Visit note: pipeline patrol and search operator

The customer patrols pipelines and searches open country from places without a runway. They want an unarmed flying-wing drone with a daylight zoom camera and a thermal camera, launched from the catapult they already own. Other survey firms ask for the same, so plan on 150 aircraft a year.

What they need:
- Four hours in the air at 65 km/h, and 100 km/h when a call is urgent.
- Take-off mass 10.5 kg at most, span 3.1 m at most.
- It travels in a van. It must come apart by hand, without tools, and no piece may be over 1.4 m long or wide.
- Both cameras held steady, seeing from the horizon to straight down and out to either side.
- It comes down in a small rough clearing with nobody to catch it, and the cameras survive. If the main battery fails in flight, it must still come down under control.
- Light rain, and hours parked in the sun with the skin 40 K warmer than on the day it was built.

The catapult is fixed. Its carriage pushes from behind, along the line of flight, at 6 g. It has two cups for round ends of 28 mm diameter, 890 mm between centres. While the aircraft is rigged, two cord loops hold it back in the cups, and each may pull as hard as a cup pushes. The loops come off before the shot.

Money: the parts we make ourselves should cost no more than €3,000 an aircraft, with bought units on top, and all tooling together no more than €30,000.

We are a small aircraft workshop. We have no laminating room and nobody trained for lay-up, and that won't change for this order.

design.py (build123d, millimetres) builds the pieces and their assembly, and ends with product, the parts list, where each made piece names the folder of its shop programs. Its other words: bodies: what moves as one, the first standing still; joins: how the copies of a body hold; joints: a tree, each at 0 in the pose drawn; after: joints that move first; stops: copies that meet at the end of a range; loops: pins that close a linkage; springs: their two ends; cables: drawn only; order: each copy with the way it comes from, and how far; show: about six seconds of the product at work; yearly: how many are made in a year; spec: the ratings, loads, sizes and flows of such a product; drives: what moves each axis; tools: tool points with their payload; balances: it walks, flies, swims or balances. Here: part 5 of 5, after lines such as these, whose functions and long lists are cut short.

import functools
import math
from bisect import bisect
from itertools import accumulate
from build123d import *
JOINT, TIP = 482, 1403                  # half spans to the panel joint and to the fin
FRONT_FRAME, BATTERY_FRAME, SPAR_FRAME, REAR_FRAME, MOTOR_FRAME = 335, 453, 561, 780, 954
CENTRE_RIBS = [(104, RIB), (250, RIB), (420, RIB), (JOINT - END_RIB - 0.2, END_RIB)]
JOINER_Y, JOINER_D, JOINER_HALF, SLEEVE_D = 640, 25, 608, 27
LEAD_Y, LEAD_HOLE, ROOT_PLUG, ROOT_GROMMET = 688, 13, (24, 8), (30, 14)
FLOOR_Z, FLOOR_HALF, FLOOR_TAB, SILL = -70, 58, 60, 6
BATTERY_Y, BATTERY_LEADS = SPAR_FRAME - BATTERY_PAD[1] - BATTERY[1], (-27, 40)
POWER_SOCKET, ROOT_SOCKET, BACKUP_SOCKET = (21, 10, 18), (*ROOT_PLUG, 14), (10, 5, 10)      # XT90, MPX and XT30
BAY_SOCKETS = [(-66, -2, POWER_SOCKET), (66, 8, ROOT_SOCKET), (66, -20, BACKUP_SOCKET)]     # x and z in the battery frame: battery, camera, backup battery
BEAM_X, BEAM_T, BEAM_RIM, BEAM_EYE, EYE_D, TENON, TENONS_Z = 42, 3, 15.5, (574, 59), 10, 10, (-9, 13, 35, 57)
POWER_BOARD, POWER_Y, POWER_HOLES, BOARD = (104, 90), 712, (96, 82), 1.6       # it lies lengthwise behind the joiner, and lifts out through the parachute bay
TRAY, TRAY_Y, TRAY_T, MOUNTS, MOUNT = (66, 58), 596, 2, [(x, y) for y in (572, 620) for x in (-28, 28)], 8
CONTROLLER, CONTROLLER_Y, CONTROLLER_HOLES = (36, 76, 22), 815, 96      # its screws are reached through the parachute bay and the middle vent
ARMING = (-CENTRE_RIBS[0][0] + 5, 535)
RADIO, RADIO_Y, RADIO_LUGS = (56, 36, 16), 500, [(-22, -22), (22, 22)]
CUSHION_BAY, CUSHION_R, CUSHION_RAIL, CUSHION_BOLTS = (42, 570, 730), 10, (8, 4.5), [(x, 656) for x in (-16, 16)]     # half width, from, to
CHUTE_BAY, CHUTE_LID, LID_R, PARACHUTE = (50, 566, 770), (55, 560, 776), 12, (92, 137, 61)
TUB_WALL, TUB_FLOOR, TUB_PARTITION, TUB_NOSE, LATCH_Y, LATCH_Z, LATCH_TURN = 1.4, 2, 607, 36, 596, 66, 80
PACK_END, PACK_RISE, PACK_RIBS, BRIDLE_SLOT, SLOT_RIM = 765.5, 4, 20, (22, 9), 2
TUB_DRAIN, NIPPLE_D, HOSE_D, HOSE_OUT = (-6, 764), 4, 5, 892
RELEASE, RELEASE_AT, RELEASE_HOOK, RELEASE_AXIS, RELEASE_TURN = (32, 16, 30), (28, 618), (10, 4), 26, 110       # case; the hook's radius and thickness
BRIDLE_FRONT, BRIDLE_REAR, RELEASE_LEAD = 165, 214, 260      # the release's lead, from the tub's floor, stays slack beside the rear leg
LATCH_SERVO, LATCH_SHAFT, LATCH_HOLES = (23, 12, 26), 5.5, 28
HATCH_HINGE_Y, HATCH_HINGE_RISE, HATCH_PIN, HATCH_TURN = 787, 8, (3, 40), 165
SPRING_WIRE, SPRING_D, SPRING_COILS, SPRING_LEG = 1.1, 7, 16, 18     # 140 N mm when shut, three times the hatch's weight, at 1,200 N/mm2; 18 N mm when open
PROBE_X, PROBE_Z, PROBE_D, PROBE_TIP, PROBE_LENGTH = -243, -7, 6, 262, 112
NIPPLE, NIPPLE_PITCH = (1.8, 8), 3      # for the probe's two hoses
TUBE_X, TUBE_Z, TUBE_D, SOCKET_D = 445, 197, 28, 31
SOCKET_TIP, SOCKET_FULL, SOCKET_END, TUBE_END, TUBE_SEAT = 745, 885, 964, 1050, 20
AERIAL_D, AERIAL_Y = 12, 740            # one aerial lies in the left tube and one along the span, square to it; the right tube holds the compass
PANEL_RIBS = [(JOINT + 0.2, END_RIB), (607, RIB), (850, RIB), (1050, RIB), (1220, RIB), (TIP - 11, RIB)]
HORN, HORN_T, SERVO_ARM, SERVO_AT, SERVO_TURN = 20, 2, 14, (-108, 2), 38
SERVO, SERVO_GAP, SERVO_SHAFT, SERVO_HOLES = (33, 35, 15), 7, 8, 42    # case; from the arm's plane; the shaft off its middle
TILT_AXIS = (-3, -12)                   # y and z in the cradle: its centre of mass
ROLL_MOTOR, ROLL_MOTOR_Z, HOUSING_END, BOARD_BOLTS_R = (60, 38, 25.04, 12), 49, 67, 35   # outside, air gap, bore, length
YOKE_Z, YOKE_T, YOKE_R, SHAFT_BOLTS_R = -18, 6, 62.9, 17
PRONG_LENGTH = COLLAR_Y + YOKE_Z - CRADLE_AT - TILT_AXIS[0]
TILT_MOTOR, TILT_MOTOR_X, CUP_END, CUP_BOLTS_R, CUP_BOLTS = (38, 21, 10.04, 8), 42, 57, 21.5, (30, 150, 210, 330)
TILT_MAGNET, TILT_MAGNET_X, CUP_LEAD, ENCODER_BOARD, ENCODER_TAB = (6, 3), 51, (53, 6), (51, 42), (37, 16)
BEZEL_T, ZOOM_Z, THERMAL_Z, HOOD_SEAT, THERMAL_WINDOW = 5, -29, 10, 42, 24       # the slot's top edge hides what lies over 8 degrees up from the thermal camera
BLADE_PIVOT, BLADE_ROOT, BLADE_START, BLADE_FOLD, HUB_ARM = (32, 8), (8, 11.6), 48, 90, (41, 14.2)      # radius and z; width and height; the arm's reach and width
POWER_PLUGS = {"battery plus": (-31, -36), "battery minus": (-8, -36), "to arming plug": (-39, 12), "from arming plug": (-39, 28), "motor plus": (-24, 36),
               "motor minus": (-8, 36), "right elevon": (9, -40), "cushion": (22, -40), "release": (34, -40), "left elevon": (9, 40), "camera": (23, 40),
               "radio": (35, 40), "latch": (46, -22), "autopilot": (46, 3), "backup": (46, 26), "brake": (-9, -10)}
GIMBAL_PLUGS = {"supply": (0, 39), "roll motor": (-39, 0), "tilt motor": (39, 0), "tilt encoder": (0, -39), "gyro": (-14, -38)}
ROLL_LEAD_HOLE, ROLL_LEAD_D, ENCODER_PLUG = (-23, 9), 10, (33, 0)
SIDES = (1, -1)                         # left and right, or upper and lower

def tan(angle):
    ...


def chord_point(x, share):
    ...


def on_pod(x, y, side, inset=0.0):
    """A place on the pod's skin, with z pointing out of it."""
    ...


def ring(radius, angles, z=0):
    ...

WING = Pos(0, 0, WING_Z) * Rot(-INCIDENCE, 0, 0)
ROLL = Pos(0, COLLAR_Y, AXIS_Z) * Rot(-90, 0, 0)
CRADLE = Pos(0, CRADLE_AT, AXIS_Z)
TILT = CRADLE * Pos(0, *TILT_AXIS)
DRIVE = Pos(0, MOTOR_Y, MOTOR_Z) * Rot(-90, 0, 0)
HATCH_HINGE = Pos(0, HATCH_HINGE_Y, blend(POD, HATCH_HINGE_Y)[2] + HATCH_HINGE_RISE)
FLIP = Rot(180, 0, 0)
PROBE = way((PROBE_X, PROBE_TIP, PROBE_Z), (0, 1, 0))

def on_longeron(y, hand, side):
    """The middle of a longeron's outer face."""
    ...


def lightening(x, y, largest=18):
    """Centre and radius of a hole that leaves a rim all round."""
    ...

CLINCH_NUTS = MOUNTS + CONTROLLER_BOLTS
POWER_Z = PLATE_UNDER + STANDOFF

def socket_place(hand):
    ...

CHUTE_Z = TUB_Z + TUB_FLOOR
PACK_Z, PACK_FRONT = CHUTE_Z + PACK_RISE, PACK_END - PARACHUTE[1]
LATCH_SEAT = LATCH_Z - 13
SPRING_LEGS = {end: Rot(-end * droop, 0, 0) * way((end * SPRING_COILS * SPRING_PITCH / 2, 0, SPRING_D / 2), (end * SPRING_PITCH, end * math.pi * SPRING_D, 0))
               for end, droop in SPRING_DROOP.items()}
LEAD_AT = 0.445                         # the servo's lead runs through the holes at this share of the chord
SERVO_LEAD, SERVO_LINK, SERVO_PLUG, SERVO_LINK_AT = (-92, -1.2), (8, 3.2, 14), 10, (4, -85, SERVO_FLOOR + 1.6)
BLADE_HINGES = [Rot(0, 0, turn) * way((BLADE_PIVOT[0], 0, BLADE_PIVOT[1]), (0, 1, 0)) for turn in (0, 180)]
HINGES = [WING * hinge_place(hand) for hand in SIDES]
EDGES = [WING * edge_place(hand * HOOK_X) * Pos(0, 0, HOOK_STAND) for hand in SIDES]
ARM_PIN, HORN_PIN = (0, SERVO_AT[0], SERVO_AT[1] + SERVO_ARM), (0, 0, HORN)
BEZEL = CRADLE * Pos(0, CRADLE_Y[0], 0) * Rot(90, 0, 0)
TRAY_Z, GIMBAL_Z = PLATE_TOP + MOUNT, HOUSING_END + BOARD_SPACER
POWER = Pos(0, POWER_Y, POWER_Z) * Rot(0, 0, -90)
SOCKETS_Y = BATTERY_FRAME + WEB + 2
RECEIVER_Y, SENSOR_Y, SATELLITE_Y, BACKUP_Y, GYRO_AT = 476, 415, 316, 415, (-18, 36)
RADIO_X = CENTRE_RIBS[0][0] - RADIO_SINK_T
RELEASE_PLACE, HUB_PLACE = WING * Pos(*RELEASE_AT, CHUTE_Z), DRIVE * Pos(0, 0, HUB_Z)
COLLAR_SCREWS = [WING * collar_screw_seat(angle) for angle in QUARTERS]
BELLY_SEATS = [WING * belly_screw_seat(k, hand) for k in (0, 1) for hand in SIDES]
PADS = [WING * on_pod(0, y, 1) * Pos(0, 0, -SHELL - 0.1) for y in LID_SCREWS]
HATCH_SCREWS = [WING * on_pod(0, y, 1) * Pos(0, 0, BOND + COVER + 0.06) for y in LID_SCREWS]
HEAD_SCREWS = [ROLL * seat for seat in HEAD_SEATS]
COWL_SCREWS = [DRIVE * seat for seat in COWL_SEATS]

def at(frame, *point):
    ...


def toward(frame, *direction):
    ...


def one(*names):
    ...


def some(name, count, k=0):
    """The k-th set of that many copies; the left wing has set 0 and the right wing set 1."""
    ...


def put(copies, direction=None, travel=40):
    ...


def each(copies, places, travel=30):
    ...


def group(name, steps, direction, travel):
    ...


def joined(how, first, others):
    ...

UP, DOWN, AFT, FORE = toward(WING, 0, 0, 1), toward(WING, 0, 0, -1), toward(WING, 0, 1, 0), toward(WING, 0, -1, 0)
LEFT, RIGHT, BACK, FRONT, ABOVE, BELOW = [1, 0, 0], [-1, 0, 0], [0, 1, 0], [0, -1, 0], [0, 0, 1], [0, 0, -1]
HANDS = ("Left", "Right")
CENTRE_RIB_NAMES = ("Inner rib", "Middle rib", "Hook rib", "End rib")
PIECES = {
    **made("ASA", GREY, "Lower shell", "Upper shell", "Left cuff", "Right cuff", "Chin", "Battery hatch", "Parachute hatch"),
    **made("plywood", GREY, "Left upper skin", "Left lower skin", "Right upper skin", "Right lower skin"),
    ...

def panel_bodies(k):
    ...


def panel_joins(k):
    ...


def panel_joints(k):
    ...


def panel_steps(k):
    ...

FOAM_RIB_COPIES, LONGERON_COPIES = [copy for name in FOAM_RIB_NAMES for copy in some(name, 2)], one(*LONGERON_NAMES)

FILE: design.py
# The harness is laid with the frames. The ends of the probe's hoses and of the leads for the trailing tubes are left hanging out of their openings in the shells;
# there they are joined to probe, aerial and compass, which then push the slack back in.
FRAME_STEPS = [
    put(one("Equipment plate")), put(some("Clinch nut", len(CLINCH_NUTS)) + some("Board standoff", 4), DOWN, 12),
    put(one("Spar frame"), FORE, 15), put(some("Bridle beam", 2), AFT, 10), put(some("Battery pad", 2), FORE, 10),
    put(one("Rear frame"), AFT, 110), put(one("Battery floor"), FORE, 15), put(one("Battery frame"), FORE, 15),
    put(some("Inner rib", 2) + some("Middle rib", 2) + some("End rib", 2), UP, 80), put(one("Front frame"), DOWN, 130), put(one("Nose shelf"), FORE, 15),
    put(["Hook block-1"], RIGHT, 10), put(["Hook block-2"], LEFT, 10), put(one("Probe holder"), LEFT, 20),
    put(FOAM_RIB_COPIES, UP, 80), put(["Aerial-2"], LEFT, 300), put(some("Hook rib", 2), UP, 80),
    *[step for k, (out, inward) in enumerate(((LEFT, RIGHT), (RIGHT, LEFT))) for step in (
        put(some("Block screw", 2, k), inward, 20), put(some("Drag block", 1, k), inward, 10), put(some("Root grommet", 1, k), out, 10), put(some("Root socket", 1, k), out, 25))],
    *group("radio sink", [put(one("Radio sink")), put(some("Radio nut", 2), LEFT, 10)], RIGHT, 10), put(one("Radio"), RIGHT, 10), put(some("Radio screw", 2), RIGHT, 25),
    put(one("Airspeed sensor", "Pilot receiver"), LEFT, 20), put(one("Joiner"), LEFT, 1110),
    put(one("Motor controller"), UP, 20), put(some("Controller screw", 2), UP, 30),
    put(some("Rubber mount", 4), UP, 20), put(one("Autopilot tray"), UP, 110), put(some("Tray screw", 4), UP, 20),
    put(one("Autopilot", "Satellite receiver", "Arming socket", "Backup battery"), UP, 110), put(one("Power socket", "Camera socket", "Backup socket"), FORE, 15),
    # The motor frame hangs on the longerons, in a jig that holds it square to the motor's axis
    *[put([copy], toward(WING * on_longeron(REAR_FRAME, hand, -1), 0, 0, 1), 15) for copy, hand in zip(LONGERON_COPIES[1::2], SIDES)],
    *group("motor frame", [put(one("Motor frame")), put(some("Motor post", 4), BACK, 15), put(some("Frame washer", 4), FRONT, 10), put(some("Frame screw", 4), FRONT, 25)], BACK, 30),
    *[put([copy], toward(WING * on_longeron(REAR_FRAME, hand, 1), 0, 0, 1), 15) for copy, hand in zip(LONGERON_COPIES[::2], SIDES)]]

# The leads of the tilt axis are threaded through their bushes with their crimped contacts bare, and the plugs' housings are pushed on afterwards.
CRADLE_STEPS = [
    put(one("Camera shelf")), put(one("Zoom camera"), BELOW, 20), put(some("Zoom screw", 2), ABOVE, 20),
    put(one("Thermal camera", "Video module", "Gyro"), ABOVE, 20), put(some("Thermal screw", 2), ABOVE, 35),
    *[step for k, out in enumerate((LEFT, RIGHT)) for step in group(f"{HANDS[k]} cradle side", [put(some("Cradle side", 1, k)), put(some("Cradle dowel", 2, k), out, 10)], out, 15)],
    *group("bezel", [put(one("Bezel")), put(one("Lens hood", "Germanium window"), FRONT, 15), put(one("Glass window"), FRONT, 15)], FRONT, 20),
    put(some("Cradle screw", 4), LEFT, 15), put(some("Cradle screw", 4, 1), RIGHT, 15),
    put(one("Cradle cover"), BACK, 95), put(some("Back screw", 2), BACK, 15),
    put(one("Drive stub"), LEFT, 15), put(some("Stub screw", 3), LEFT, 30), put(one("Idler stub"), RIGHT, 15), put(some("Stub screw", 3, 1), RIGHT, 30),
    put(one("Stub bush"), RIGHT, 20), put(["Tilt pin-3"], RIGHT, 15)]

YOKE_STEPS = [
    *CRADLE_STEPS,
    *[step for k, out in enumerate((LEFT, RIGHT)) for step in (put(some("Tilt bearing outer", 1, k) + some("Tilt bearing inner", 1, k), out, 25), put(some("Prong", 1, k), out, 30))],
    put(some("Tilt pin", 2), RIGHT, 15),
    *group("tilt motor", [put(one("Tilt motor cup")), put(one("Tilt stator"), LEFT, 25), put(one("Cup bush"), BACK, 12)], LEFT, 30),
    put(one("Tilt rotor"), LEFT, 25), put(one("Tilt magnet"), LEFT, 15), put(one("Encoder board"), LEFT, 15), put(some("Cup screw", 4), LEFT, 30),
    *group("shaft", [put(one("Yoke plate")), put(some("Prong dowel", 4), FRONT, 10), put(one("Roll shaft"), BACK, 15), put(one("Shaft bush"), BACK, 100),
                     put(some("Yoke screw", 4), FRONT, 20)], BACK, 20),
    put(some("Prong screw", 4), BACK, 20)]

CAMERA_STEPS = [
    put(one("Roll housing")), put(one("Roll bearing outer", "Roll bearing inner"), FRONT, 15),
    put(one("Roll stator"), BACK, 25), put(one("Collar"), FRONT, 50), put(some("Housing screw", 4) + some("Stop pin", 2), FRONT, 50), put(one("Collar dowel"), BACK, 30),
    *group("yoke", YOKE_STEPS, FRONT, 90),
    put(one("Bearing spacer", "Wave spring"), BACK, 70), put(["Roll bearing outer-2", "Roll bearing inner-2"], BACK, 45),
    put(one("Rotor spacer"), BACK, 40), put(one("Roll rotor"), BACK, 40), put(one("Ring nut"), BACK, 25), put(one("Ring magnet"), BACK, 15),
    put(some("Board spacer", 4), BACK, 20), put(one("Gimbal board"), BACK, 20), put(some("Gimbal board screw", 4), BACK, 20),
    {"group": "head shell", "steps": [put(one("Head barrel")), put(one("Neck ring"), FRONT, 120), put(one("Balance weight"), FRONT, 25),
                                     put(some("Trim washer", 2), FRONT, 10), put(some("Trim screw", 2), FRONT, 20), put(one("Head nose"), FRONT, 45)]},
    {"put": ["@head shell"], "path": [[0, -45, 0], [0, 0, TILT_AXIS[1]], [0, -190, 0]]},
    *each(some("Head screw", 4), HEAD_SCREWS)]

ORDER = [
    put(one("Lower shell")),
    *group("nose ring", [put(one("Nose ring")), *each(some("Belly insert", 2), BELLY_SEATS[:2], 15)], UP, 110),
    *group("belly saddle", [put(one("Belly saddle")), *each(some("Belly insert", 2, 1), BELLY_SEATS[2:], 15)], UP, 90),
    *group("frames", FRAME_STEPS, UP, 110),
    *group("upper shell", [put(one("Upper shell")), *[step for k in (0, 1) for step in group(
        f"pad {k + 1}", [put(some("Hatch pad", 1, k)), *each(some("Hatch insert", 1, k), PADS[k:], 12)], DOWN, 100)]], UP, 110),
    put(one("Chin", "Rubbing strip"), DOWN, 100), *each(some("Belly screw", 4), BELLY_SEATS),
    *each(one("Left cuff", "Right cuff"), EDGES, 70), *each(some("Launch hook", 2), EDGES), *each(some("Hook screw", 4), [EDGES[k // 2] for k in range(4)]),
    put(one("Airspeed probe"), FORE, 70),
    put(one("Left socket", "Right socket"), AFT, 180), put(one("Aerial", "Compass"), BACK, 55), put(some("Aerial tube", 2), BACK, 105),
    put(one("Landing cushion"), DOWN, 60), put(some("Cushion screw", 2), UP, 130), put(one("Cushion door"), DOWN, 20),
    put(one("Power board"), UP, 130), put(some("Tub post", 4), UP, 130),
    *group("tub", [put(one("Parachute tub")), put(one("Drain nipple"), DOWN, 10), put(one("Latch servo", "Latch arm"), UP, 60), put(some("Latch screw", 2), UP, 40)], UP, 90),
    put(some("Tub screw", 4), UP, 80), put(one("Canopy release", "Release hook"), UP, 80), put(one("Parachute"), UP, 80), put(one("Hatch seal"), UP, 40),
    {"put": one("Hatch keeper"), "path": [toward(WING, 0, 0, -1), [-20, 0, 0], toward(WING, 0, 0, 40)]}, put(one("Parachute hatch"), UP, 40),
    put(one("Hatch bung"), UP, 10),
    *group("hatch hinge", [put(one("Hinge base")), put(one("Hatch spring"), toward(WING * SPRING_LEGS[1], 0, 0, -1), 20),
                           put(one("Hinge leaf"), toward(WING * SPRING_LEGS[-1], 0, 0, 1), 25), put(one("Hatch pin"), LEFT, 45)], UP, 30),
    *group("camera unit", CAMERA_STEPS, FRONT, 80), *each(some("Lower collar screw", 2) + some("Upper collar screw", 2), COLLAR_SCREWS),
    *group("brow saddle", [put(one("Brow saddle")), put(some("Brow insert", 2), ABOVE, 12)], ABOVE, 30), put(one("Brow"), ABOVE, 60), put(some("Brow screw", 2), ABOVE, 15),
    put(one("Motor sleeve"), BACK, 110),
    *group("motor", [put(one("Motor plate")), put(one("Motor stator", "Motor rotor"), BACK, 15), put(some("Motor screw", 4), FRONT, 20)], BACK, 20),
    put(some("Post screw", 4), BACK, 70), put(one("Cowl"), BACK, 200), *each(some("Cowl screw", 4), COWL_SCREWS),
    *group("left panel", panel_steps(0), LEFT, 150), *group("right panel", panel_steps(1), RIGHT, 150),
    *[put(some("Wing lock", 1, k) + some("Lock pin", 1, k), UP, 30) for k in (0, 1)],
    {"put": one("Battery"), "path": [toward(WING, 0, 0, SILL + 1), toward(WING, 0, -35, 0), toward(WING, 0, 0, 170)]},
    put(one("Battery stop"), UP, 160), {"put": some("Battery strap", 2), "in_place": "threaded"}, {"put": one("Battery girth"), "in_place": "threaded"},
    *[{"put": one(plug), "path": [toward(WING, 0, -12, 0), [-x, 0, 0], toward(WING, 0, 0, 130)]}
      for plug, (x, _, _) in zip(("Battery plug", "Camera plug", "Backup plug"), BAY_SOCKETS)],
    put(one("Battery hatch"), UP, 40), *each(some("Hatch screw", 2), HATCH_SCREWS),
    *group("propeller", [put(one("Propeller hub")), put(some("Propeller blade", 2), BACK, 20), *each(some("Blade screw", 2), [HUB_PLACE * hinge for hinge in BLADE_HINGES]),
                         *each(some("Blade nut", 2), [HUB_PLACE * hinge * FLIP for hinge in BLADE_HINGES], 10)], BACK, 40),
    put(one("Propeller washer"), BACK, 25), put(one("Propeller nut"), BACK, 20), put(one("Spinner"), BACK, 25),
    put(one("Spinner screw"), BACK, 30), put(one("Arming plug"), UP, 25)]


def via(frame, *points, body="airframe"):
    return [(body, (frame * Pos(*point)).position) for point in points]


def cable(d, finish, *runs):
    """A cable through corners, each rounded to a good three diameters."""
    corners = [corner for run in runs for corner in run]
    ways = [(b - a).normalized() for (_, a), (_, b) in zip(corners, corners[1:])]
    stops = [(*corners[0], ways[0])]
    for (body, corner), before, after in zip(corners[1:], ways, ways[1:]):
        reach = 3.15 * d * tan(before.get_angle(after) / 2)
        stops += [(body, corner - before * reach, before), (body, corner + after * reach, after)] if reach > 0.3 else [(body, corner, after)]
    stops.append((*corners[-1], ways[-1]))
    return {"d": d, "finish": finish, "through": [[body, [round(v, 2) for v in point], [round(v, 4) for v in way]] for body, point, way in stops]}


SERVO_CORES, CORE_D, CORE_PITCH = [("orange rubber", -1), ("red rubber", 0), ("brown rubber", 1)], 1.2, 1.3      # pulse, plus and minus of a servo's flat lead


def from_board(plug, z, pin=0):
    """Up from a plug or terminal of the power board, or from one pin beside the plug's middle, to the height z."""
    x, y = POWER_PLUGS[plug]
    x, y = (x, y + pin) if x > abs(y) else (x - pin, y)
    return via(WING * POWER, (x, y, BOARD), (x, y, z - POWER_Z))


def from_gimbal(plug, z=92):
    return via(ROLL, (*GIMBAL_PLUGS[plug], GIMBAL_Z + BOARD), (*GIMBAL_PLUGS[plug], z))


def through_shaft(x, y):
    """Along the roll axis, where a lead takes up the head's turning by twisting."""
    return via(ROLL, (x, y, 92), (x, y, 79)) + via(ROLL, (x, y, YOKE_Z), (x, y, YOKE_Z - 18), body="head")


def wing_leads(k):
    hand = SIDES[k]

    def hole(rib):
        x, thickness = PANEL_RIBS[rib]
        return (hand * (x + thickness / 2), *lightening(x + thickness, chord_point(x, LEAD_AT))[0])

    def to_socket(colour, aside):
        panel = [(hand * (JOINT + 12.2), LEAD_Y, 0), (hand * 530, LEAD_Y, 0), hole(1), hole(2)]
        bay = [(-hand * 16, SERVO_LEAD[0] - 5, SERVO_LEAD[1]), (-hand * 2, *SERVO_LINK_AT[1:]), (hand * SERVO_LINK_AT[0], *SERVO_LINK_AT[1:])]
        return cable(CORE_D, colour, *(via(frame, *[(x, y + aside, z) for x, y, z in run]) for frame, run in ((WING, panel), (HINGES[k], bay))))

    def to_servo(colour, aside):
        (x, y, z), side = SERVO_LINK_AT, SERVO_AT[0] - SERVO_SHAFT + SERVO[1] / 2
        return cable(CORE_D, colour, via(HINGES[k], (hand * (x + SERVO_LINK[2] + SERVO_PLUG), y + aside, z), (hand * (36 + aside), y + aside, z), (hand * (36 + aside), side, -2)))

    return [cable(3, "grey rubber", from_board(f"{HANDS[k].lower()} elevon", -8), via(WING, (hand * 70, LEAD_Y - 3, -7), (hand * 92, LEAD_Y - 3, 0), (hand * (JOINT - 14.2), LEAD_Y - 3, 0))),
            *[core(colour, n * CORE_PITCH) for core in (to_socket, to_servo) for colour, n in SERVO_CORES]]


def to_tube(hand):
    """From the inner rib along the span and back into a trailing tube."""
    return via(WING, (hand * 94, LEAD_Y + 2, -2), (hand * TUBE_X, LEAD_Y + 3, 0), (hand * TUBE_X, 872, 0)) + via(socket_place(hand), (0, 0, 56), (0, 0, 45))


def to_autopilot(x, y):
    """Under the right bridle beam into the autopilot's side."""
    return via(WING, (x, y, -19), (-34, y, -19), (-22, y, -17))


BATTERY_PLUG_Y, CAMERA_PLUG_Y, BACKUP_PLUG_Y = (SOCKETS_Y - length for length in (POWER_SOCKET[2] + 16, ROOT_SOCKET[2] + 12, 2 * BACKUP_SOCKET[2]))
CONTROLLER_SIDE, CONTROLLER_END = CONTROLLER[0] / 2, CONTROLLER_Y + CONTROLLER[1] / 2
AUTOPILOT_END, RADIO_END, RADIO_PLUGS_X, PACK_TOP = TRAY_Y + 29, RADIO_Y + RADIO[0] / 2, RADIO_X - RADIO[2] / 2, PACK_Z + PARACHUTE[2]
RELEASE_END, OVER_RIM = RELEASE_AT[0] - RELEASE[0] / 2, CHUTE_Z + SLOT_RIM + 1
YOKE_FRONT, PLUS_AND_MINUS = PRONG_LENGTH - 18, [("red rubber", -1), ("black rubber", 1)]
FRONT_LEG = [(-3.8, BEAM_EYE[0] + 3), (5.4, BEAM_EYE[0] + 3), (5.4, 591), (-2.3, 591), (-2.3, 582)]      # a turn round the eye's rim, where it is tied; x from the beam's middle, and y
REAR_LEG = [(3.6, OVER_RIM + 0.5), *[(y, z) for y, z, _ in ring(14.4, [157.5 + 45 * k for k in range(6)])], (0.8, CHUTE_Z)]     # y from the joiner's middle, and z
FOLD, FOLD_CORNER, RELEASE_LEAD_X = 8, 1.6, 6       # between a fold's two runs; what a rounded corner saves; where the release's lead comes up through the tub's floor


def fold_depth(length, run):
    """How deep the one fold of a cord of that length lies; run gives the cord's corners for a depth."""
    corners = run(0)
    return (length - sum(map(math.dist, corners, corners[1:])) + FOLD_CORNER * (len(corners) - 2)) / 2


def front_leg(hand):
    """Folded across the tub, ahead of the pack, and tied in a beam's eye."""
    x, y, z = RELEASE_END + 4, RELEASE_AT[1] - 6 * hand, BEAM_EYE[1] - 2
    eye = [(hand * (BEAM_X + BEAM_T / 2 + aside), along, BEAM_EYE[1]) for aside, along in FRONT_LEG]

    def run(depth):
        turn = x - hand * (FOLD + depth)
        return [(x, y, CHUTE_Z + RELEASE[2]), (x, y, z), (turn, y, z), (turn, y, z + FOLD), (eye[0][0], y, z + FOLD), eye[0]]

    return via(WING, *run(fold_depth(BRIDLE_FRONT, run)), *eye[1:])


def rear_leg():
    """Folded on the tub's floor, under the pack, and looped round the joiner."""
    y, z, loop = RELEASE_AT[1] - 4, CHUTE_Z + RELEASE_AXIS, [(0, JOINER_Y + along, high) for along, high in REAR_LEG]

    def run(depth):
        turn = JOINER_Y + FOLD + depth
        return [(RELEASE_END, y, z), (-FOLD, y, z), (-FOLD, y, OVER_RIM), (-FOLD, turn, OVER_RIM), (0, turn, OVER_RIM), loop[0]]

    return via(WING, *run(fold_depth(BRIDLE_REAR - (OVER_RIM - JOINER_D / 2), run)), *loop[1:])


def release_lead(aside):
    """One core, from the slot in the tub's floor round the rear leg's fold."""
    def run(depth, aside=0):
        x, y, z, half = RELEASE_LEAD_X + aside, RELEASE_AT[1] + 4 + aside, CHUTE_Z + 20, PACK_RIBS - 3.5 - aside
        front, turn = PACK_FRONT + 2 + aside, JOINER_Y + depth - aside
        floor = [(x, JOINER_Y - 2.5), (x, front), (half, front), (half, turn), (-half, turn), (-half, y)]
        return [*[(*corner, OVER_RIM) for corner in floor], (-half, y, z), (RELEASE_END, y, z)]

    return via(WING, *run(fold_depth(RELEASE_LEAD, run), aside))


# Supply rails:
#   Pack, 29 V (24 to 33.6): battery and anti-spark plug to the power board, where the motor's branch and the system's part, each behind fuses of its own; 45 A at most.
#   The heavy wires end in ring lugs on screw terminals.
#   Motor, 29 V 42 A: two 30 A fuses, the shunt and the anti-spark arming plug, which is the stop and cuts nothing else, to a suppressor diode and the 60 A controller,
#   set to 45 A; three leads with bullet plugs to the motor, and one from its index sensor.
#   It gives 56 N of thrust at rest, and 16 N against 13 of drag at 110 km/h and 6,300 rpm; cruising at 65 km/h takes about 240 W in all, which lasts three hours.
#   System, 29 V 4 A: a 7.5 A fuse to the three step-down converters.
#   Servos, 7 V 5 A: step-down on the power board, or the 6.6 V backup battery, each through a diode, of which a transistor bridges the backup's; it lasts half an hour, and is charged on its own.
#     Elevons: a resettable fuse each; three-core leads through the root plugs to a socket beside each servo.
#     Brake: a resettable fuse and two leads to the controller's standby input. With or without the pack it shorts the motor when the autopilot says so or falls silent,
#     and the blades fold.
#     Latch, cushion and canopy release: a lead and a pulse each, so that the latch works on the ground with the arming plug out and the cushion packed. They hold still until
#     their first pulse. If the pulses then stop, the latch opens after 1 s and the blower starts after 4 s; the release stays shut. The autopilot opens it after touchdown.
#   Camera and radio, 12 V 4 A: step-down on the power board; to the radio, and through the camera plug to the gimbal board, whose two three-phase drivers
#   (2.5 A peak each, 1.3 A asked) feed the roll and the tilt motor. The roll encoder is on that board; the tilt encoder and the cradle's gyro, by which it holds
#   the line of sight, are fed with 3.3 V. Both cameras plug into the video module, which one cable links, through the camera plug, with the radio and its 12 V.
#   Autopilot, 5 V 3 A: step-down on the power board, fed through two diodes by the system rail or the servos', so that the aircraft glides under control without the pack.
#   The autopilot feeds the satellite receiver, the compass, the airspeed sensor and the pilot's receiver.
#   Its ribbon to the power board carries the servo pulses, the gimbal's serial line and the pack's voltage and the motor's current; a lead of its own commands the controller.
CABLES = [
    *[cable(4, colour, via(WING, *[(BATTERY_LEADS[0] - 7 * n, y, BATTERY_LEADS[1]) for y in (BATTERY_Y, 400)], *[(-66, y, 5 * n - 2) for y in (400, BATTERY_PLUG_Y)])) for colour, n in PLUS_AND_MINUS],
    cable(4, "red rubber", from_board("battery plus", 0), via(WING, (-59, 712, 0), (-59, 660, 15.5), (-59, 622, 15.5), (-61, 585, -7), (-66, 540, -7), (-66, SOCKETS_Y, -7))),
    cable(4, "black rubber", from_board("battery minus", 0), via(WING, (-54, 698, 3), (-54, 660, 15.5), (-54, 612, 15.5), (-66, 580, 3), (-66, SOCKETS_Y, 3))),
    *[cable(4, "red rubber", from_board(plug, 9), via(WING, (-20, y, 9), (x + 8, 696, 10), (x, 660, z), (x, 615, z), (x - 16, 580, -4), (ARMING[0], end, -8), (ARMING[0], end, 12)))
      for plug, y, x, z, end in (("to arming plug", 736, -65, 21, 542), ("from arming plug", 724, -60, 21, 528))],
    *[cable(1.5, colour, from_board("brake", -13, n), via(WING, (-20 + n, 770, -13), (-30 + n, 800, -16), (-36 + n, 822 - n, -26), (-CONTROLLER_SIDE, 822 - n, -26))) for colour, n in PLUS_AND_MINUS],
    *[cable(4, colour, from_board(plug, z), via(WING, (x, 790, z), (side, y, -26), (CONTROLLER_SIDE, y, -26)))
      for colour, plug, z, x, side, y in (("red rubber", "motor plus", -4, 33, 36, 824), ("black rubber", "motor minus", 2, 35, 38, 838))],
    *[cable(d, colour, via(WING, (10 + x, CONTROLLER_END, -26 + z), (10 + x, 912, -26 + z)), via(DRIVE, (x, 12 - z, -116), (x, 12 - z, -96), (x, 24 - z, -50), (x, 24 - z, 0)))
      for d, colour, x, z in ((3.5, "red rubber", -4, 0), (3.5, "yellow rubber", 0, 0), (3.5, "black rubber", 4, 0), (2, "grey rubber", 0, 3))],
    cable(2, "white rubber", via(WING, (-12, AUTOPILOT_END, -17), (-12, 654, -16), (-12, 672, -8), (-24, 786, -8), (-30, 808, -26), (-CONTROLLER_SIDE, 808, -26))),
    cable(1.2, "grey rubber", from_board("autopilot", -14), via(WING, (3, 650, -17), (3, AUTOPILOT_END, -17))),
    cable(2.5, "red rubber", from_board("radio", -10), via(WING, (54, 668, -10), (54, 650, -17), (54, 625, -17), (92, 578, -9), (RADIO_PLUGS_X, 545, -9), (RADIO_PLUGS_X, RADIO_END, -9))),
    cable(2, "grey rubber", via(WING, (22, 590, -17), (34, 590, -19), (52, 590, -19), (86, 574, -4), (RADIO_PLUGS_X, 545, -3), (RADIO_PLUGS_X, RADIO_END, -3))),
    cable(2.5, "black rubber", via(WING, (RADIO_PLUGS_X, RADIO_END, 3), (RADIO_PLUGS_X, 545, 3), (90, 575, 2), (70, 625, -17), (70, 660, -17), (72, LEAD_Y + 2, -13)), to_tube(1)),
    cable(2.5, "black rubber", via(WING, (RADIO_PLUGS_X, RADIO_END, 9), (RADIO_PLUGS_X, 540, 9), (86, 562, 5), (66, 625, -17), (66, 660, -17), (66, LEAD_Y + 5, 2), (124, LEAD_Y + 2, 3),
                                   (124, AERIAL_Y, 0), (CENTRE_RIBS[1][0] - 59, AERIAL_Y, 0))),
    cable(2, "grey rubber", to_autopilot(-60, 612)[::-1], via(WING, (-66, 660, -17), (-70, LEAD_Y + 2, -2)), to_tube(-1)),
    cable(2, "grey rubber", via(WING, (-99, RECEIVER_Y + 16, 0), (-99, 500, 0), (-88, 515, 6), (-78, 570, 6)), to_autopilot(-56, 598)),
    cable(2, "grey rubber", via(WING, (-19, SATELLITE_Y, 31), (-40, SATELLITE_Y, 31), (-40, SATELLITE_Y, 0), (-40, 346, 0), (-82, 372, 4), (-82, 500, 4), (-73, 568, -2)), to_autopilot(-54, 590)),
    cable(2, "grey rubber", via(WING, (-97, SENSOR_Y + 12, 0), (-97, 436, 0), (-86, 448, -4), (-84, 500, -2), (-71, 566, -11)), to_autopilot(-56, 582)),
    *[cable(CORE_D, colour, from_board("latch", 14.3, 2.5 * n), via(WING, (-22 + n * CORE_PITCH, 622, 14.3), *[(LATCH_SHAFT + n * CORE_PITCH, LATCH_Y + n * CORE_PITCH, z) for z in (8, LATCH_SEAT - 18)]))
      for colour, n in SERVO_CORES],
    *[cable(CORE_D, colour, from_board("cushion", -14, 2.5 * n), via(WING, *[(x, 690 + n * CORE_PITCH, z) for x, z in ((-51, -14), (-51, -50), (2 - CUSHION_BAY[0], -50))])) for colour, n in SERVO_CORES],
    # The release's lead lies slack round the fold of the bridle's rear leg
    *[cable(CORE_D, colour, from_board("release", 6, 2.5 * n), via(WING, *[(RELEASE_LEAD_X + n * CORE_PITCH, y, z) for y, z in ((672, 6), (655, 14.3), (645, 14.3))]), release_lead(n * CORE_PITCH))
      for colour, n in SERVO_CORES],
    *[cable(1.5, colour, from_board("backup", -13, n), via(WING, (26 + n, 650, -17), (26 + n, 630 + n, -21), (58 + n, 622 + n, -23), (62 + n, 580, -10), (62 + n, 520, -10), (66, 490, -20 + 2.5 * n),
                                                             (66, SOCKETS_Y, -20 + 2.5 * n))) for colour, n in PLUS_AND_MINUS],
    *[cable(1.5, colour, via(WING, (97, BACKUP_Y - 25, -8 + 2.5 * n), (97, 378, -8 + 2.5 * n), (66, 378, -20 + 2.5 * n), (66, BACKUP_PLUG_Y, -20 + 2.5 * n))) for colour, n in PLUS_AND_MINUS],
    # The probe's two hoses, for total and for static pressure; their loop lets the probe be drawn out of the leading edge with them
    *[cable(2.5, "clear", via(WING * PROBE, *[(z, 0, PROBE_LENGTH + y) for y in (NIPPLE[1], 50)]),
            via(WING, (-205, 424, z - 4), (-205, 385, z - 2), (-97, 385, z), (-97, SENSOR_Y - 12, z))) for z in (-NIPPLE_PITCH / 2, NIPPLE_PITCH / 2)],
    # The tub's drain hose, which is sealed into the belly behind all electrics
    cable(HOSE_D, "clear", via(WING, *[(TUB_DRAIN[0], y, z) for y, z in ((TUB_DRAIN[1], CHUTE_Z - 10), (TUB_DRAIN[1], -9), (HOSE_OUT - 10, -10))]),
          via(WING * on_pod(TUB_DRAIN[0], HOSE_OUT, -1), (0, 0, -20), (0, 0, 0))),
    # The bridle, of webbing, from the canopy release: two legs in the beams' eyes, which take the opening shock, and one round the joiner, which keeps the tail from dropping
    *[cable(1.2, "yellow fabric", leg) for leg in (front_leg(1), front_leg(-1), rear_leg())],
    # The riser, from the pack into the release's hook
    cable(1.2, "yellow fabric", via(WING, *[(RELEASE_AT[0], y, CHUTE_Z + RELEASE_AXIS + 6) for y in (PACK_FRONT, RELEASE_AT[1] - 5)])),
    # The lanyard from the hatch to the pilot chute
    cable(1.2, "yellow fabric", via(WING, (6, CHUTE_BAY[1] + 25, LATCH_Z + 16), body="hatch"),
          via(WING, (6, 602, LATCH_Z + 17), *[(x, y, PACK_TOP + 0.7) for x, y in ((8, 620), (8, 755), (0, 755), (0, 640), (-8, 640), (-8, 755))])),
    *wing_leads(0), *wing_leads(1),
    cable(3, "black rubber", from_board("camera", -9), via(WING, (59, 680, -9), (59, 652, -17), (59, 628, -17), (62, 610, -4), (68, 585, 2), (66, 520, 3), (66, SOCKETS_Y, 3))),
    cable(3, "black rubber", via(WING, (66, CAMERA_PLUG_Y, 3), (66, 400, 3), (32, 346, -24), (20, 324, -40)), from_gimbal("supply", 100)[::-1]),
    cable(2.2, "black rubber", from_gimbal("roll motor", 88), via(ROLL, (*ROLL_LEAD_HOLE, 88), (*ROLL_LEAD_HOLE, ROLL_MOTOR_Z + ROLL_MOTOR[3]))),
    cable(2.2, "black rubber", from_gimbal("tilt motor"), through_shaft(3, 1), via(TILT, (CUP_LEAD[0], YOKE_FRONT, 0), (CUP_LEAD[0], 16, 0), (TILT_MOTOR_X + TILT_MOTOR[3], 13, 0), body="head")),
    cable(2.2, "grey rubber", from_gimbal("tilt encoder"), through_shaft(1.5, -3), via(TILT, (CUP_END - 1.5, YOKE_FRONT, 4), (CUP_END - 1.5, 60, 0), (CUP_END - 1.5, ENCODER_PLUG[0] + 2, 0), body="head")),
    cable(1.8, "grey rubber", from_gimbal("gyro"), through_shaft(-2, -2.6), via(TILT, (-57, YOKE_FRONT, 4), (-57, -0.8, -1.8), (-41, -0.8, -1.8), body="head"),
          via(TILT, (-22.5, -0.8, -1.8), (-22.5, 12, -1.8), body="cradle"), via(CRADLE, (-22.5, 9, -1), (-22, GYRO_AT[1] - 7, -1), body="cradle")),
    cable(3, "blue rubber", via(WING, (RADIO_X - 15, RADIO_Y - 10, 12), (66, RADIO_Y - 10, 12), (66, SOCKETS_Y, 12))),
    cable(3, "blue rubber", via(WING, (66, CAMERA_PLUG_Y, 12), (66, 400, 12), (30, 350, -10)),
          via(ROLL, (-2.5, 1.5, 112)), through_shaft(-2.5, 1.5)[1:], via(TILT, (-53, YOKE_FRONT, 0), (-53, -0.5, 0.8), (-41, -0.5, 0.8), body="head"),
          via(TILT, (-19.6, -0.5, 0.8), (-19.6, 22, 0.8), body="cradle"), via(CRADLE, (-19.6, 19, 8), (5, 19, 8), body="cradle")),
    cable(1.2, "orange plastic", via(CRADLE, (-5, 3, 14), (-5, 26, 14), (4, 26, 14), body="cradle")),
    cable(1.2, "orange plastic", via(CRADLE, (18, 18, -20), (22.5, 18, -20), (22.5, 18, 8), (16, 18, 8), body="cradle")),
]

SHELLS = one("Upper shell", "Lower shell")
CENTRE_RIB_COPIES = [copy for name in CENTRE_RIB_NAMES for copy in some(name, 2)]
CENTRE_FRAMES = one("Front frame", "Spar frame", "Rear frame", "Motor frame", "Nose ring") + CENTRE_RIB_COPIES + FOAM_RIB_COPIES

product = {
    "name": "Flying-wing camera drone",
    "yearly": 150,
    "pieces": PIECES,

    "bodies": {
        "airframe": SHELLS,
        "head": one("Roll shaft", "Bearing spacer", "Rotor spacer", "Roll rotor", "Ring nut", "Ring magnet", "Yoke plate", "Head nose", "Head barrel", "Neck ring",
                    "Tilt motor cup", "Tilt stator", "Encoder board", "Shaft bush", "Cup bush", "Balance weight") + some("Trim screw", 2) + some("Trim washer", 2)
        + some("Tilt pin", 2) + some("Roll bearing inner", 2) + some("Yoke screw", 4) + some("Prong screw", 4) + some("Head screw", 4) + some("Prong", 2)
        + some("Tilt bearing outer", 2) + some("Cup screw", 4) + some("Prong dowel", 4),
        "cradle": one("Drive stub", "Idler stub", "Tilt rotor", "Tilt magnet", "Bezel", "Lens hood", "Glass window", "Germanium window", "Camera shelf", "Zoom camera",
                      "Thermal camera", "Video module", "Gyro", "Cradle cover", "Stub bush") + ["Tilt pin-3"] + some("Tilt bearing inner", 2) + some("Stub screw", 6) + some("Cradle side", 2)
        + some("Cradle screw", 8) + some("Zoom screw", 2) + some("Thermal screw", 2) + some("Back screw", 2) + some("Cradle dowel", 4),
        "propeller": one("Motor rotor", "Propeller hub", "Propeller washer", "Propeller nut", "Spinner", "Spinner screw") + some("Blade screw", 2) + some("Blade nut", 2),
        **panel_bodies(0), **panel_bodies(1),
        "latch": one("Latch arm"),
        "hatch": one("Parachute hatch", "Hatch keeper", "Hinge leaf", "Hatch bung"),
        "release": one("Release hook"),
    },
    # Screws that go into metal, the pushrods' nuts and the ring nut are set with thread locker
    "joins": [
        # Each pair of skins, on pod, panels and elevons, is also bonded along its seam, where the 0.2 gap is filled; only the bonds to the frames are listed
        *joined("glue", "Upper shell-1", CENTRE_FRAMES + some("Hatch pad", 2) + one("Brow saddle", "Hinge base", "Hatch seal") + LONGERON_COPIES[::2]),
        *joined("glue", "Lower shell-1", CENTRE_FRAMES + one("Battery frame", "Belly saddle", "Chin", "Rubbing strip") + LONGERON_COPIES[1::2]),
        *[[frame, copy, "glue"] for frame in one("Spar frame", "Rear frame", "Motor frame") for copy in LONGERON_COPIES], ["Motor frame-1", "Motor sleeve-1", "glue"],
        *joined("glue", "Spar frame-1", CENTRE_RIB_COPIES + FOAM_RIB_COPIES + some("Bridle beam", 2) + some("Battery pad", 2) + one("Battery floor", "Equipment plate")),
        *joined("glue", "Battery frame-1", some("Inner rib", 2) + one("Battery floor", "Power socket", "Camera socket", "Backup socket")),
        *joined("glue", "Front frame-1", some("Inner rib", 2) + one("Nose shelf")),
        *joined("glue", "Joiner-1", CENTRE_RIB_COPIES + some("Bridle beam", 2)),
        *joined("glue", "Equipment plate-1", one("Rear frame", "Belly saddle")),
        *joined("glue", "Probe holder-1", ["Middle rib-2", "Airspeed probe-1"]),
        *joined("glue", "Parachute hatch-1", one("Hatch keeper", "Hinge leaf")),
        *[[copy, "Parachute tub-1", "rests"] for copy in one("Parachute", "Canopy release")], ["Parachute tub-1", "Drain nipple-1", "glue"], ["Parachute hatch-1", "Hatch bung-1", "press"],
        ["Inner rib-1", "Radio sink-1", "glue"], ["Hinge base-1", "Hatch pin-1", "glue"], ["Inner rib-2", "Arming socket-1", "glue"],
        ["Landing cushion-1", "Cushion door-1", "glue"], ["Middle rib-1", "Aerial-2", "glue"],
        *panel_joins(0), *panel_joins(1),
        # These modules sit on double-sided foam tape and can be peeled off
        ["Autopilot tray-1", "Autopilot-1", "glue"], ["Nose shelf-1", "Satellite receiver-1", "glue"], *joined("glue", "Camera shelf-1", one("Video module", "Gyro")),
        ["Inner rib-1", "Backup battery-1", "glue"], *joined("glue", "Inner rib-2", one("Airspeed sensor", "Pilot receiver")),
        # Plugs hold by their sprung contacts and pull out by hand
        ["Power socket-1", "Battery plug-1", "press"], ["Arming socket-1", "Arming plug-1", "press"],
        ["Camera socket-1", "Camera plug-1", "press"], ["Backup socket-1", "Backup plug-1", "press"],
        # The straps close by hook and loop, and the girth by its buckle
        *[[strap, held, "tie"] for strap in some("Battery strap", 2) for held in one("Battery", "Battery floor")],
        *joined("tie", "Battery girth-1", one("Battery stop") + some("Bridle beam", 2)),
        # Nuts and standoffs clinch themselves into the sheet; the inserts are knurled and melted in
        *joined("press", "Equipment plate-1", some("Clinch nut", len(CLINCH_NUTS)) + some("Board standoff", 4)), *joined("press", "Radio sink-1", some("Radio nut", 2)),
        *joined("press", "Nose ring-1", some("Belly insert", 2)), *joined("press", "Belly saddle-1", some("Belly insert", 2, 1)),
        *joined("press", "Brow saddle-1", some("Brow insert", 2)), *[[f"Hatch pad-{k}", f"Hatch insert-{k}", "press"] for k in (1, 2)],
        # The PTFE bushes are pushed in and flared hot at their ends
        ["Roll shaft-1", "Shaft bush-1", "press"], ["Idler stub-1", "Stub bush-1", "press"], ["Tilt motor cup-1", "Cup bush-1", "press"],
        *joined("glue", "Head barrel-1", one("Head nose", "Neck ring", "Balance weight")),
        *joined("press", "Collar-1", some("Stop pin", 2) + one("Collar dowel")),
        *joined("press", "Prong-2", some("Tilt pin", 2)), ["Cradle side-2", "Tilt pin-3", "press"],
        *joined("press", "Yoke plate-1", some("Prong dowel", 4)), *[join for k in (0, 1) for join in joined("press", f"Cradle side-{k + 1}", some("Cradle dowel", 2, k))],
        *joined("glue", "Roll housing-1", one("Roll bearing outer", "Roll stator")), *joined("glue", "Roll shaft-1", one("Roll rotor", "Ring magnet")),
        *[[f"Prong-{k}", f"Tilt bearing outer-{k}", "glue"] for k in (1, 2)],
        ["Drive stub-1", "Tilt bearing inner-1", "press"], ["Idler stub-1", "Tilt bearing inner-2", "press"],
        ["Tilt motor cup-1", "Tilt stator-1", "glue"], *joined("glue", "Drive stub-1", one("Tilt rotor", "Tilt magnet")),
        *joined("glue", "Bezel-1", one("Lens hood", "Germanium window")), ["Lens hood-1", "Glass window-1", "glue"],
    ],
    "joints": [
        {"name": "camera roll", "type": "hinge", "on": "airframe", "moves": "head", "at": at(ROLL, 0, 0, 25), "axis": BACK, "range": [-90, 90]},
        {"name": "camera tilt", "type": "hinge", "on": "head", "moves": "cradle", "at": at(TILT, 0, 0, 0), "axis": LEFT, "range": [-20, 115]},
        {"name": "propeller", "type": "hinge", "on": "airframe", "moves": "propeller", "at": at(DRIVE, 0, 0, 25), "axis": BACK},
        *panel_joints(0), *panel_joints(1),
        {"name": "latch", "type": "hinge", "on": "airframe", "moves": "latch", "at": at(WING, 0, LATCH_Y, LATCH_SEAT + 4), "axis": UP, "range": [0, LATCH_TURN]},
        {"name": "hatch", "type": "hinge", "on": "airframe", "moves": "hatch", "at": at(WING * HATCH_HINGE, 0, 0, 0), "axis": RIGHT, "range": [0, HATCH_TURN],
         "after": {"latch": LATCH_TURN}},
        {"name": "release", "type": "hinge", "on": "airframe", "moves": "release", "at": at(RELEASE_PLACE, 0, 0, RELEASE_AXIS), "axis": AFT, "range": [0, RELEASE_TURN]},
    ],
    "stops": [{"joint": "hatch", "at": 0, "between": ["Parachute hatch-1", "Hatch seal-1"]}, {"joint": "hatch", "at": HATCH_TURN, "between": ["Hinge leaf-1", "Hinge base-1"]},
              *[{"joint": f"{side.lower()} blade", "at": end, "between": [blade, "Propeller hub-1"]} for side, blade in zip(HANDS, some("Propeller blade", 2)) for end in (0, BLADE_FOLD)]],
    "loops": [{"between": [f"{side.lower()} pushrod", f"{side.lower()} elevon"], "at": at(hinge, *HORN_PIN), "axis": toward(hinge, 1, 0, 0)} for side, hinge in zip(HANDS, HINGES)],
    "springs": [{"copy": "Hatch spring-1", "from": ["airframe", at(WING * HATCH_HINGE * SPRING_LEGS[1], 0, 0, SPRING_LEG)],
                 "to": ["hatch", at(WING * HATCH_HINGE * SPRING_LEGS[-1], 0, 0, SPRING_LEG)]}],
    "drives": [
        # On 12 V the windings take 1.3 A and 16 W: 0.2 and 0.04 N m for each root of a watt give the two peaks
        {"joint": "camera roll", "by": one("Roll stator", "Roll rotor"), "rated": 0.3, "peak": 0.8, "speed": 120, "brake": False},
        {"joint": "camera tilt", "by": one("Tilt stator", "Tilt rotor"), "rated": 0.1, "peak": 0.16, "speed": 120, "brake": False},
        {"joint": "propeller", "by": one("Motor stator", "Motor rotor"), "rated": 1.2, "peak": 1.8, "speed": 37800, "brake": False},
        *[{"joint": f"{side.lower()} servo", "by": [f"Elevon servo-{k + 1}", f"Servo arm-{k + 1}"], "rated": 1.0, "peak": 2.0, "speed": 400, "brake": False} for k, side in enumerate(HANDS)],
        {"joint": "latch", "by": one("Latch servo", "Latch arm"), "rated": 0.25, "peak": 0.5, "speed": 400, "brake": False},
        {"joint": "release", "by": one("Canopy release", "Release hook"), "rated": 0.25, "peak": 0.5, "speed": 400, "brake": False},
    ],
    "tools": [{"on": "Lens hood-1", "at": at(BEZEL, 0, ZOOM_Z, 3), "payload_kg": 0}],
    "balances": True,
    "cables": CABLES,
    "order": ORDER,
    "show": [
        {"move": {"propeller": 720, "left servo": 36, "right servo": 36, "camera tilt": 45}, "seconds": 1.2, "steady": True},
        {"move": {"propeller": 1440, "left servo": -36, "right servo": 36, "camera roll": 80, "camera tilt": 110}, "seconds": 1.2, "steady": True},
        {"move": {"propeller": 2160, "left servo": 36, "right servo": -36, "camera roll": -80, "camera tilt": 40}, "seconds": 1.4, "steady": True},
        {"move": {"propeller": 2520, "left servo": 0, "right servo": 0, "camera roll": 0, "camera tilt": -20}, "seconds": 1.0},
        {"move": {"left blade": BLADE_FOLD, "right blade": BLADE_FOLD}, "seconds": 0.5},
        {"move": {"latch": LATCH_TURN}, "seconds": 0.3},
        {"move": {"hatch": HATCH_TURN}, "seconds": 0.7},
        {"move": {"release": RELEASE_TURN}, "seconds": 0.3},
    ],
    # The hooks' loads come from the cord loops, the tubes' from the catapult's cups, and the bridle beams' from the parachute's opening at 110 km/h.
    "spec": {"size": [2815, None, None], "grams": 10500, "volts": 29, "watts": 1200,
             "flows": [{"of": "water", "bar": 0, "in": at(WING, *TUB_DRAIN, CHUTE_Z - 1), "out": at(WING, *TUB_DRAIN, CHUTE_Z - 9), "bore": 3}],
             "loads": [{"on": f"Launch hook-{k + 1}", "newtons": 350, "way": AFT, "at": at(edge, 0, 10.9, 3.9)} for k, edge in enumerate(EDGES)]
             + [{"on": f"Aerial tube-{k + 1}", "newtons": 350, "way": FRONT, "at": [hand * TUBE_X, TUBE_END, TUBE_Z]} for k, hand in enumerate(SIDES)]
             + [{"on": f"Bridle beam-{k + 1}", "newtons": 650, "way": AFT, "at": at(WING, hand * (BEAM_X + BEAM_T / 2), BEAM_EYE[0] + EYE_D / 2, BEAM_EYE[1])} for k, hand in enumerate(SIDES)]},
}
